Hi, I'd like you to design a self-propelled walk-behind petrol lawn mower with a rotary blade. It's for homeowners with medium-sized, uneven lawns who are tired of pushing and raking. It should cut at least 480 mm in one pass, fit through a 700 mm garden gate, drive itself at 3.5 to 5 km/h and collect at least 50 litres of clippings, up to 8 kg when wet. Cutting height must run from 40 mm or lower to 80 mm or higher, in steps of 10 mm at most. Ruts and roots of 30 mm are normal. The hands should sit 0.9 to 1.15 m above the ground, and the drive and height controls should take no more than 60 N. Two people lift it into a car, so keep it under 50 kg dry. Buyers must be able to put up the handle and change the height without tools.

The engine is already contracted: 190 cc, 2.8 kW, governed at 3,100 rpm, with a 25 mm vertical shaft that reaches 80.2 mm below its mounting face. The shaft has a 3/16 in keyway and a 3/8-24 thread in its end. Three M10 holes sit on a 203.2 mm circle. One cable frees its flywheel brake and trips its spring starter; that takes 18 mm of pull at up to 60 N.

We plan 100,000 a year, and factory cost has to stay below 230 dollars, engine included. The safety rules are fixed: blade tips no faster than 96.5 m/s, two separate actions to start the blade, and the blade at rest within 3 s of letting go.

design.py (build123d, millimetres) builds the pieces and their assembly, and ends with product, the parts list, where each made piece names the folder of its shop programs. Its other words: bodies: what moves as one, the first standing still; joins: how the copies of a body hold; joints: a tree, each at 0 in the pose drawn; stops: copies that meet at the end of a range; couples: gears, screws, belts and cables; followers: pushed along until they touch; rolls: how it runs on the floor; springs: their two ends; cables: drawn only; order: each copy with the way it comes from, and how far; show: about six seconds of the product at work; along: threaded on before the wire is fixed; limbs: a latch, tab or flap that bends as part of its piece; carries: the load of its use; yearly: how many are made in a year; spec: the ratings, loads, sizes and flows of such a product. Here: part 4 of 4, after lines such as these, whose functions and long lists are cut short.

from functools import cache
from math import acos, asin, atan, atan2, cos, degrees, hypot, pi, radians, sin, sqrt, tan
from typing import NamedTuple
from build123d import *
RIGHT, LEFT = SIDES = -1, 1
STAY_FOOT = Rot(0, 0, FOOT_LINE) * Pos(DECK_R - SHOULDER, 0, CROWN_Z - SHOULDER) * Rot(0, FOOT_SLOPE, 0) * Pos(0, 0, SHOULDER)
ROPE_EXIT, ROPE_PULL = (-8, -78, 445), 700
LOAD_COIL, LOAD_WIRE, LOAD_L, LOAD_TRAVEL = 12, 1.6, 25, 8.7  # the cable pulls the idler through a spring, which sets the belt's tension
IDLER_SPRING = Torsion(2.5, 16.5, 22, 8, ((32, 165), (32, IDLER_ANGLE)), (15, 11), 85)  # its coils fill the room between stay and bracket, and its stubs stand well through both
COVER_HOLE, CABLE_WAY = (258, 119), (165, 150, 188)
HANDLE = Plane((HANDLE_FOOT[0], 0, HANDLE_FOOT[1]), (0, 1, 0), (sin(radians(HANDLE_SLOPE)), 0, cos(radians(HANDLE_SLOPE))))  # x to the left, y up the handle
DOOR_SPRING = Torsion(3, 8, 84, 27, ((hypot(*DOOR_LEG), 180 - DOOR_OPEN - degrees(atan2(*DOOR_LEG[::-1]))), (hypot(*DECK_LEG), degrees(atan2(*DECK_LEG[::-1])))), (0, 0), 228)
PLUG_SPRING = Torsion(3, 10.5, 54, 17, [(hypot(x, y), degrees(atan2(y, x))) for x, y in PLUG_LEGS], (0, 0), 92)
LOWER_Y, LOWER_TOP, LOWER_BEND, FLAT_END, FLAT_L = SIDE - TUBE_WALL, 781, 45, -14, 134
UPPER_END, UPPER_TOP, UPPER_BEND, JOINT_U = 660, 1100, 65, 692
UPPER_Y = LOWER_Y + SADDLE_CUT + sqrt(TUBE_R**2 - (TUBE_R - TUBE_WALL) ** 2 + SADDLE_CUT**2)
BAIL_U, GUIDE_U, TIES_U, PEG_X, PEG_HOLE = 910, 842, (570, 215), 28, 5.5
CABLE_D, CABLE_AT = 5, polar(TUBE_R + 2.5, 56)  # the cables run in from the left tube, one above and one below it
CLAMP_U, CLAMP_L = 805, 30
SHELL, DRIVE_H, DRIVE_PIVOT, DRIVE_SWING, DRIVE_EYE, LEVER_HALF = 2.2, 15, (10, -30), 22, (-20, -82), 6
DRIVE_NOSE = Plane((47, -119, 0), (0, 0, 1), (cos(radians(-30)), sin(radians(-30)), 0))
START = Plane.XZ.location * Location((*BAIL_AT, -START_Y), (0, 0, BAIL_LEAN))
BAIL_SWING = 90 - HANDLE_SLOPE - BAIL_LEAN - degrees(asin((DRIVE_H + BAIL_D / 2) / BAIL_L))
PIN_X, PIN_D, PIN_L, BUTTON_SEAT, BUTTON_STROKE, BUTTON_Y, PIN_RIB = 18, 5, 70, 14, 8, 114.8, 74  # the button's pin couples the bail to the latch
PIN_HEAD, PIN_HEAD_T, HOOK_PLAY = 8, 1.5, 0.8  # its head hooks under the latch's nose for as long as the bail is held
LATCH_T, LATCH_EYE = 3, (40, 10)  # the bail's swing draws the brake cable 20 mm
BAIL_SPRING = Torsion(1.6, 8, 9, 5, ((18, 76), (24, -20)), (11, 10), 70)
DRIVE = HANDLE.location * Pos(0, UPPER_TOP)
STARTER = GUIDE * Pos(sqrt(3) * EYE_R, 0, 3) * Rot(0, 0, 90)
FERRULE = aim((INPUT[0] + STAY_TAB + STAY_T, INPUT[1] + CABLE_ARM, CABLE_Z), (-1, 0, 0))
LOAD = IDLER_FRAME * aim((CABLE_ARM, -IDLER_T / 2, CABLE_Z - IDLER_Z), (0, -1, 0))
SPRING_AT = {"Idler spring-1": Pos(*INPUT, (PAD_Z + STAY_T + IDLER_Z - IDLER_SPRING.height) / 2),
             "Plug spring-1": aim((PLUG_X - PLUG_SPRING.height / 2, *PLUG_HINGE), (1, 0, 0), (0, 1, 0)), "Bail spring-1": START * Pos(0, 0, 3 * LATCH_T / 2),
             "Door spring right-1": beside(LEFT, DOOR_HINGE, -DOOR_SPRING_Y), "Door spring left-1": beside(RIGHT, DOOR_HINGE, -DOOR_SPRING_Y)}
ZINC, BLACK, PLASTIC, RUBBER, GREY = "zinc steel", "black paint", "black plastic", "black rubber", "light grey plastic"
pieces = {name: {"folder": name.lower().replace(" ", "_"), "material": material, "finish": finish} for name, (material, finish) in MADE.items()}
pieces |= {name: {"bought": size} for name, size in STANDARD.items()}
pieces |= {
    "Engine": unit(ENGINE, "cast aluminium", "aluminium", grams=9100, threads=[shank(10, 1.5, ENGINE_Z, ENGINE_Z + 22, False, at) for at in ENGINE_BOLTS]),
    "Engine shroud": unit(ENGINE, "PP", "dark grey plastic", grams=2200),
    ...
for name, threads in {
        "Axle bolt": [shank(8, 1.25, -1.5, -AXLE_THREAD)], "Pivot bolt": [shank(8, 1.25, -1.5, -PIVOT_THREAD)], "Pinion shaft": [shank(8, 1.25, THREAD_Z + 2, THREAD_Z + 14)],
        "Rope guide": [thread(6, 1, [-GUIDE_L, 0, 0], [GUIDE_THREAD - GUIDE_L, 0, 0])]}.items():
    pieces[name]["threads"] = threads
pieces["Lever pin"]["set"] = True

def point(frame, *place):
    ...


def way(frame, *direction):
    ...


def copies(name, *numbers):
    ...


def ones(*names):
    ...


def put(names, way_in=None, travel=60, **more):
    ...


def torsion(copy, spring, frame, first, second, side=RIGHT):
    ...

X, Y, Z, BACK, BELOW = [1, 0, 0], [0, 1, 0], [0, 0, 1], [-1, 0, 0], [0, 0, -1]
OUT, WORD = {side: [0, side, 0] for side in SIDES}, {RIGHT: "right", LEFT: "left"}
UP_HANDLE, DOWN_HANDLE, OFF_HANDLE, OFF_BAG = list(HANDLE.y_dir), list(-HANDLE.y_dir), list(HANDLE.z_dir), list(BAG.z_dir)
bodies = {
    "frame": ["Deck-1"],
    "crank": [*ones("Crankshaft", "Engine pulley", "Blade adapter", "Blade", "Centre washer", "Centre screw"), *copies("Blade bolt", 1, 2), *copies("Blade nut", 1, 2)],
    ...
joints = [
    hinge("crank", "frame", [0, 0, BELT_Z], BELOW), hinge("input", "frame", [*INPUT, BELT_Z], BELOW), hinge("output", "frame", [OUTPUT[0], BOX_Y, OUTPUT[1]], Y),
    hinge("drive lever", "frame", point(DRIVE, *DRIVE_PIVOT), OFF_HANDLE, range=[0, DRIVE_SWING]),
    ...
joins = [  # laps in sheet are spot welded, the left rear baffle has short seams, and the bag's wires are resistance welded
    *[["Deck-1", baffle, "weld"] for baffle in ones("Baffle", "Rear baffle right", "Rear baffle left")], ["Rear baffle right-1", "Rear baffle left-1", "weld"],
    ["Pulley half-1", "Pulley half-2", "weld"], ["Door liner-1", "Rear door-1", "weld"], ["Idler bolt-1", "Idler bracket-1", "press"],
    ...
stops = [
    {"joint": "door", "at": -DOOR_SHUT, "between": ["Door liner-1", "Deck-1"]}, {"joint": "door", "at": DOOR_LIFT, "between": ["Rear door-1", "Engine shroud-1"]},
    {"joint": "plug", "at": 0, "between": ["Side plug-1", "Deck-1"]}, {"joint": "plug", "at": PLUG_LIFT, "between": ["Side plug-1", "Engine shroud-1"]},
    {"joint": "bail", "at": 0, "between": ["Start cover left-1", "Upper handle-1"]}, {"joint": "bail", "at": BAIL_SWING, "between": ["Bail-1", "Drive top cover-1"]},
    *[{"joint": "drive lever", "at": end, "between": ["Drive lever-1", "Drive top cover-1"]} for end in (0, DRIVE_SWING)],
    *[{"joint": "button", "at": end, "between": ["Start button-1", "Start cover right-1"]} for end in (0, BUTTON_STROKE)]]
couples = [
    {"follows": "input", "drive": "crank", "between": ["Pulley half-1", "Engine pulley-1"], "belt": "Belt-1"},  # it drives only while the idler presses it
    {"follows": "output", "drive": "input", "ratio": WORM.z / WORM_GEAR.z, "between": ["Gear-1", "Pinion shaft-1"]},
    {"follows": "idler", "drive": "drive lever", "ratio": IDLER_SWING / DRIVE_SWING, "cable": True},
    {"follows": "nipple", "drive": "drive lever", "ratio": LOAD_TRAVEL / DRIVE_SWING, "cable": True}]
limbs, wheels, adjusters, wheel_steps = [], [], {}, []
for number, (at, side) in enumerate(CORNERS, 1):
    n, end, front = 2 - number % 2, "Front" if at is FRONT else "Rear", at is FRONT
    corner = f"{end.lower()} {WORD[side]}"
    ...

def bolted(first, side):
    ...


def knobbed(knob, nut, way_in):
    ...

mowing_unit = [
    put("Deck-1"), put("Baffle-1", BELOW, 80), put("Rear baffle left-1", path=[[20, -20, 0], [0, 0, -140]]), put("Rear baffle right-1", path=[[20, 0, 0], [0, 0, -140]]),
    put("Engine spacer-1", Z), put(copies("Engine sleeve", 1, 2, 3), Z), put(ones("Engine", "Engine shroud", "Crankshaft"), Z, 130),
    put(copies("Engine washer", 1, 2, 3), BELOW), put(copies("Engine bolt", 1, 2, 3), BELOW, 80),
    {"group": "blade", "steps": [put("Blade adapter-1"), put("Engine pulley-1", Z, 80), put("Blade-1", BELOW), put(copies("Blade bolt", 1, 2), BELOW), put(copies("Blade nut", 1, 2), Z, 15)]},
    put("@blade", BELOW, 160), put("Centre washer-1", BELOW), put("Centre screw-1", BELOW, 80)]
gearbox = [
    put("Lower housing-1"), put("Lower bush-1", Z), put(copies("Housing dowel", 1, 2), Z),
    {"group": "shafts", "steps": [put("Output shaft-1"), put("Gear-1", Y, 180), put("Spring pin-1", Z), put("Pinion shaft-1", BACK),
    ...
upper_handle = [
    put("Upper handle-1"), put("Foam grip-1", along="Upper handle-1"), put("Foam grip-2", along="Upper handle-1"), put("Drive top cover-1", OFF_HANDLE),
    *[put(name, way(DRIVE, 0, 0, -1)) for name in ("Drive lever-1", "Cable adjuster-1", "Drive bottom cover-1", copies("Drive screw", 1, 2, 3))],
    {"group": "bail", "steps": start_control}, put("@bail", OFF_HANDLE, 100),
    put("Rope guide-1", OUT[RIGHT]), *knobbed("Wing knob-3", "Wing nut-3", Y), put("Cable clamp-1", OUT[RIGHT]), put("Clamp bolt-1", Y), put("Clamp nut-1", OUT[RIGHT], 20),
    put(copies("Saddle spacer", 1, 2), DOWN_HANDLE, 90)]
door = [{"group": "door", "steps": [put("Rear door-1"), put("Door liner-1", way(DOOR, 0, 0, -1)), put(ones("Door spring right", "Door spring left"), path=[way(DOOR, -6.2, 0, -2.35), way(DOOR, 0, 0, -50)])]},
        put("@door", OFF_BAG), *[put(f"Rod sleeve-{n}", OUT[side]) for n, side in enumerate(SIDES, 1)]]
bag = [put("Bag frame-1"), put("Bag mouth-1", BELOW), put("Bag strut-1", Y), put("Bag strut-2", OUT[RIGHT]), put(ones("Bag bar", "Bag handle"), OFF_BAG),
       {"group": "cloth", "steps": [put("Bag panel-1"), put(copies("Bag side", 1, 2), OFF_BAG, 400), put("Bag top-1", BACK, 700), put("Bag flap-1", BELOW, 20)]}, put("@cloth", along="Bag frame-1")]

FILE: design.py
order = [
    {"group": "mowing unit", "steps": mowing_unit}, put("@mowing unit"),
    put("Hinge bracket-1", Z), put(copies("Deck screw", 4, 5), Z), put("Side plug-1", OUT[RIGHT], 100), {"group": "arbor", "steps": [put("Plug spring-1"), put("Spring sleeve-1", X)]}, put("@arbor", Z),
    put("Hinge pin-1", BACK, 100), put(ones("Pin cap washer", "Pin cap"), X),
    put("Handle bracket right-1", OUT[RIGHT]), *bolted(5, RIGHT), put("Shield wire-1", OUT[RIGHT], 420), put("Trailing shield-1", Y, 420), put("Handle bracket left-1", Y), *bolted(7, LEFT), put(ones("Wire cap washer", "Wire cap"), Y),
    *[put(copy, path=[[0, -30 * side, 0], [0, 0, 200]]) for n, side in enumerate(SIDES, 1) for copy in (f"Pivot washer-{n + 2}", f"Pivot nut-{n}")], put("Lower handle-1", UP_HANDLE, 140),
    *[step for n, side in enumerate(SIDES, 1) for step in (put([f"Handle pin-{n}", f"Carriage bolt-{n}"], path=[[0, -40 * side, 0], [0, 0, 200]]), put(f"Hairpin-{n}", UP_HANDLE, 20), *knobbed(f"Wing knob-{n}", f"Wing nut-{n}", OUT[side]))],
    {"group": "bag and door", "steps": bag + door}, put("@bag and door", path=[[-30, 0, 3.6], [-570, 0, 0]]), put("Door rod-1", OUT[RIGHT], 420), put("Rod cap washer-1", Y),
    *adjusters["rear right"], *adjusters["rear left"],
    {"group": "front axle", "steps": gearbox + adjusters["front right"] + adjusters["front left"]}, put("@front axle", X, 200), *bolted(1, RIGHT), *bolted(3, LEFT),
    put("Deck screw-3", Z), put("Deck screw-6", way(STAY_FOOT, 0, 0, 1), 20), *wheel_steps,
    # The driven pulley goes on with the belt in its groove, inside finger and idler, and only then gets its nut
    put("Pulley hub-1", Z), {"group": "pulley", "steps": [put("Pulley half-1"), put("Pulley half-2", Z)]}, put("@pulley", Z), put("Belt-1", in_place="threaded"),
    put("Pulley washer-1", Z), put("Pulley nut-1", Z), put(ones("Load spring"), way(LOAD, 0, 0, 1)), put("Cable nipple-1", way(LOAD, 0, 0, 1)),
    put("Transmission cover-1", path=[[0, 0, 41], [88, 0, 0], [0, 0, 14], [260, 0, 0]]), put(copies("Deck screw", 1, 2), Z),
    {"group": "upper handle", "steps": upper_handle}, put("@upper handle", UP_HANDLE, 150),
    *[step for n, side in enumerate(SIDES, 1) for step in (put(f"Handle bolt-{n}", OUT[side]), *knobbed(f"Handle knob-{n}", f"Knob nut-{n}", OUT[-side]))],
    put(copies("Cable tie", 1, 2), in_place="tied"), put("Starter grip-1", UP_HANDLE)]


def on_tube(u, x, n):
    return ["frame", point(HANDLE.location, x, u, n), DOWN_HANDLE]


def down_tube(side):
    """A cable's run above or below the left tube: past the crossbar and the knob, through the ties, and on along the bracket, outside bag and door."""
    return [on_tube(LOWER_TOP - 14, LOWER_Y - 11, side * 16), on_tube(JOINT_U, LOWER_Y - 10, side * 14), *[on_tube(u, LOWER_Y - CABLE_AT[0], side * CABLE_AT[1]) for u in (648, *TIES_U)],
            *[on_tube(u, LOWER_Y - CABLE_AT[0], side * 30) for u in (110, 40)]]


def bowden(start, sheath, *end):
    return [{"d": 1.5, "finish": "steel", "through": [start, *sheath, *end]}, {"d": CABLE_D, "finish": RUBBER, "through": sheath}]


drive_sheath = [
    ["frame", point(DRIVE * DRIVE_NOSE.location, 0, 0, 20), way(DRIVE * DRIVE_NOSE.location, 0, 0, 1)], ["frame", point(HANDLE.location, 150, BAIL_U + 10, -34), way(HANDLE.location, 0.7, -1, 0)],
    on_tube(GUIDE_U, LOWER_Y - 14, -24), *down_tube(-1), ["frame", [-235, 191, 192], [1, 0, -0.2]], ["frame", [-150, 184, 187], X],
    ["frame", [40, 165, 188], X], ["frame", list(CABLE_WAY), X], ["frame", point(FERRULE, 0, 0, 12), X]]
brake_sheath = [on_tube(CLAMP_U + 8, UPPER_Y - 17, 0), *down_tube(1), ["frame", [-190, 191, 262], X], ["frame", [-60, 76, 290], [0.6, -1, 0]]]  # to the engine's flywheel brake and spring starter

product = {
    "name": "Self-propelled walk-behind rotary mower", "yearly": 100000,
    "pieces": pieces, "bodies": bodies, "joins": joins, "joints": joints, "stops": stops, "couples": couples, "limbs": limbs, "order": order,
    "followers": [{"joint": "control lever", "between": ["Control lever-1", "Start pin-1"], "toward": -1}],
    "rolls": {"along": X, "wheels": wheels, "driven_by": "front right wheel"},
    "springs": [
        torsion("Idler spring-1", IDLER_SPRING, SPRING_AT["Idler spring-1"], "frame", "idler"),
        torsion("Plug spring-1", PLUG_SPRING, SPRING_AT["Plug spring-1"], "plug", "frame"),
        torsion("Bail spring-1", BAIL_SPRING, SPRING_AT["Bail spring-1"], "control lever", "bail"),
        *[torsion(f"Door spring {WORD[side]}-1", DOOR_SPRING, SPRING_AT[f"Door spring {WORD[side]}-1"], "door", "frame", -side) for side in SIDES],
        {"copy": "Load spring-1", "from": ["idler", point(LOAD)], "to": ["nipple", point(LOAD, 0, 0, LOAD_L)]},
        {"copy": "Button spring-1", "from": ["bail", point(START, PIN_X, PIN_RIB)], "to": ["button", point(START, PIN_X, BUTTON_Y)]}],
    "cables": [
        {"d": 3.5, "finish": "white nylon", "through": [["starter", point(STARTER), DOWN_HANDLE], ["frame", point(STARTER, 0, 0, -14), way(HANDLE.location, 0.15, -1, 0.3)], ["frame", list(ROPE_EXIT), [835, 150, -400]]]},
        *bowden(["drive lever", point(DRIVE, *DRIVE_EYE, -LEVER_HALF - 1), way(DRIVE, 0.8, -0.6)], drive_sheath, ["idler", point(LOAD), way(LOAD, 0, 0, 1)], ["nipple", point(LOAD, 0, 0, LOAD_L - 6), way(LOAD, 0, 0, 1)]),
        *bowden(["control lever", point(START, *LATCH_EYE, -LATCH_T), way(START, 0.2, -1, -0.2)], brake_sheath)],
    "carries": [{"on": ["Bag frame-1"], "newtons": 100}],
    "spec": {"size": [1460, 590, 1057], "grams": 41000, "mates": [["Deck-1", "PCD 203.2"]],
             "loads": [{"joint": "input", "newton_metres": 1.5}]},  # the wheels spin on grass at 1 N m
    "show": [{"move": {"button": BUTTON_STROKE}, "seconds": 0.4}, {"move": {"bail": BAIL_SWING}, "seconds": 0.6}, {"move": {"button": BUTTON_STROKE - HOOK_PLAY}, "seconds": 0.2},
             {"move": {"starter": ROPE_PULL}, "seconds": 0.4}, {"move": {"starter": 0}, "seconds": 0.4},
             {"move": {"crank": 7200}, "seconds": 3.2, "steady": True}, {"move": {"drive lever": DRIVE_SWING, "bail": 0}, "seconds": 0.6}, {"move": {"button": 0}, "seconds": 0.4}]}
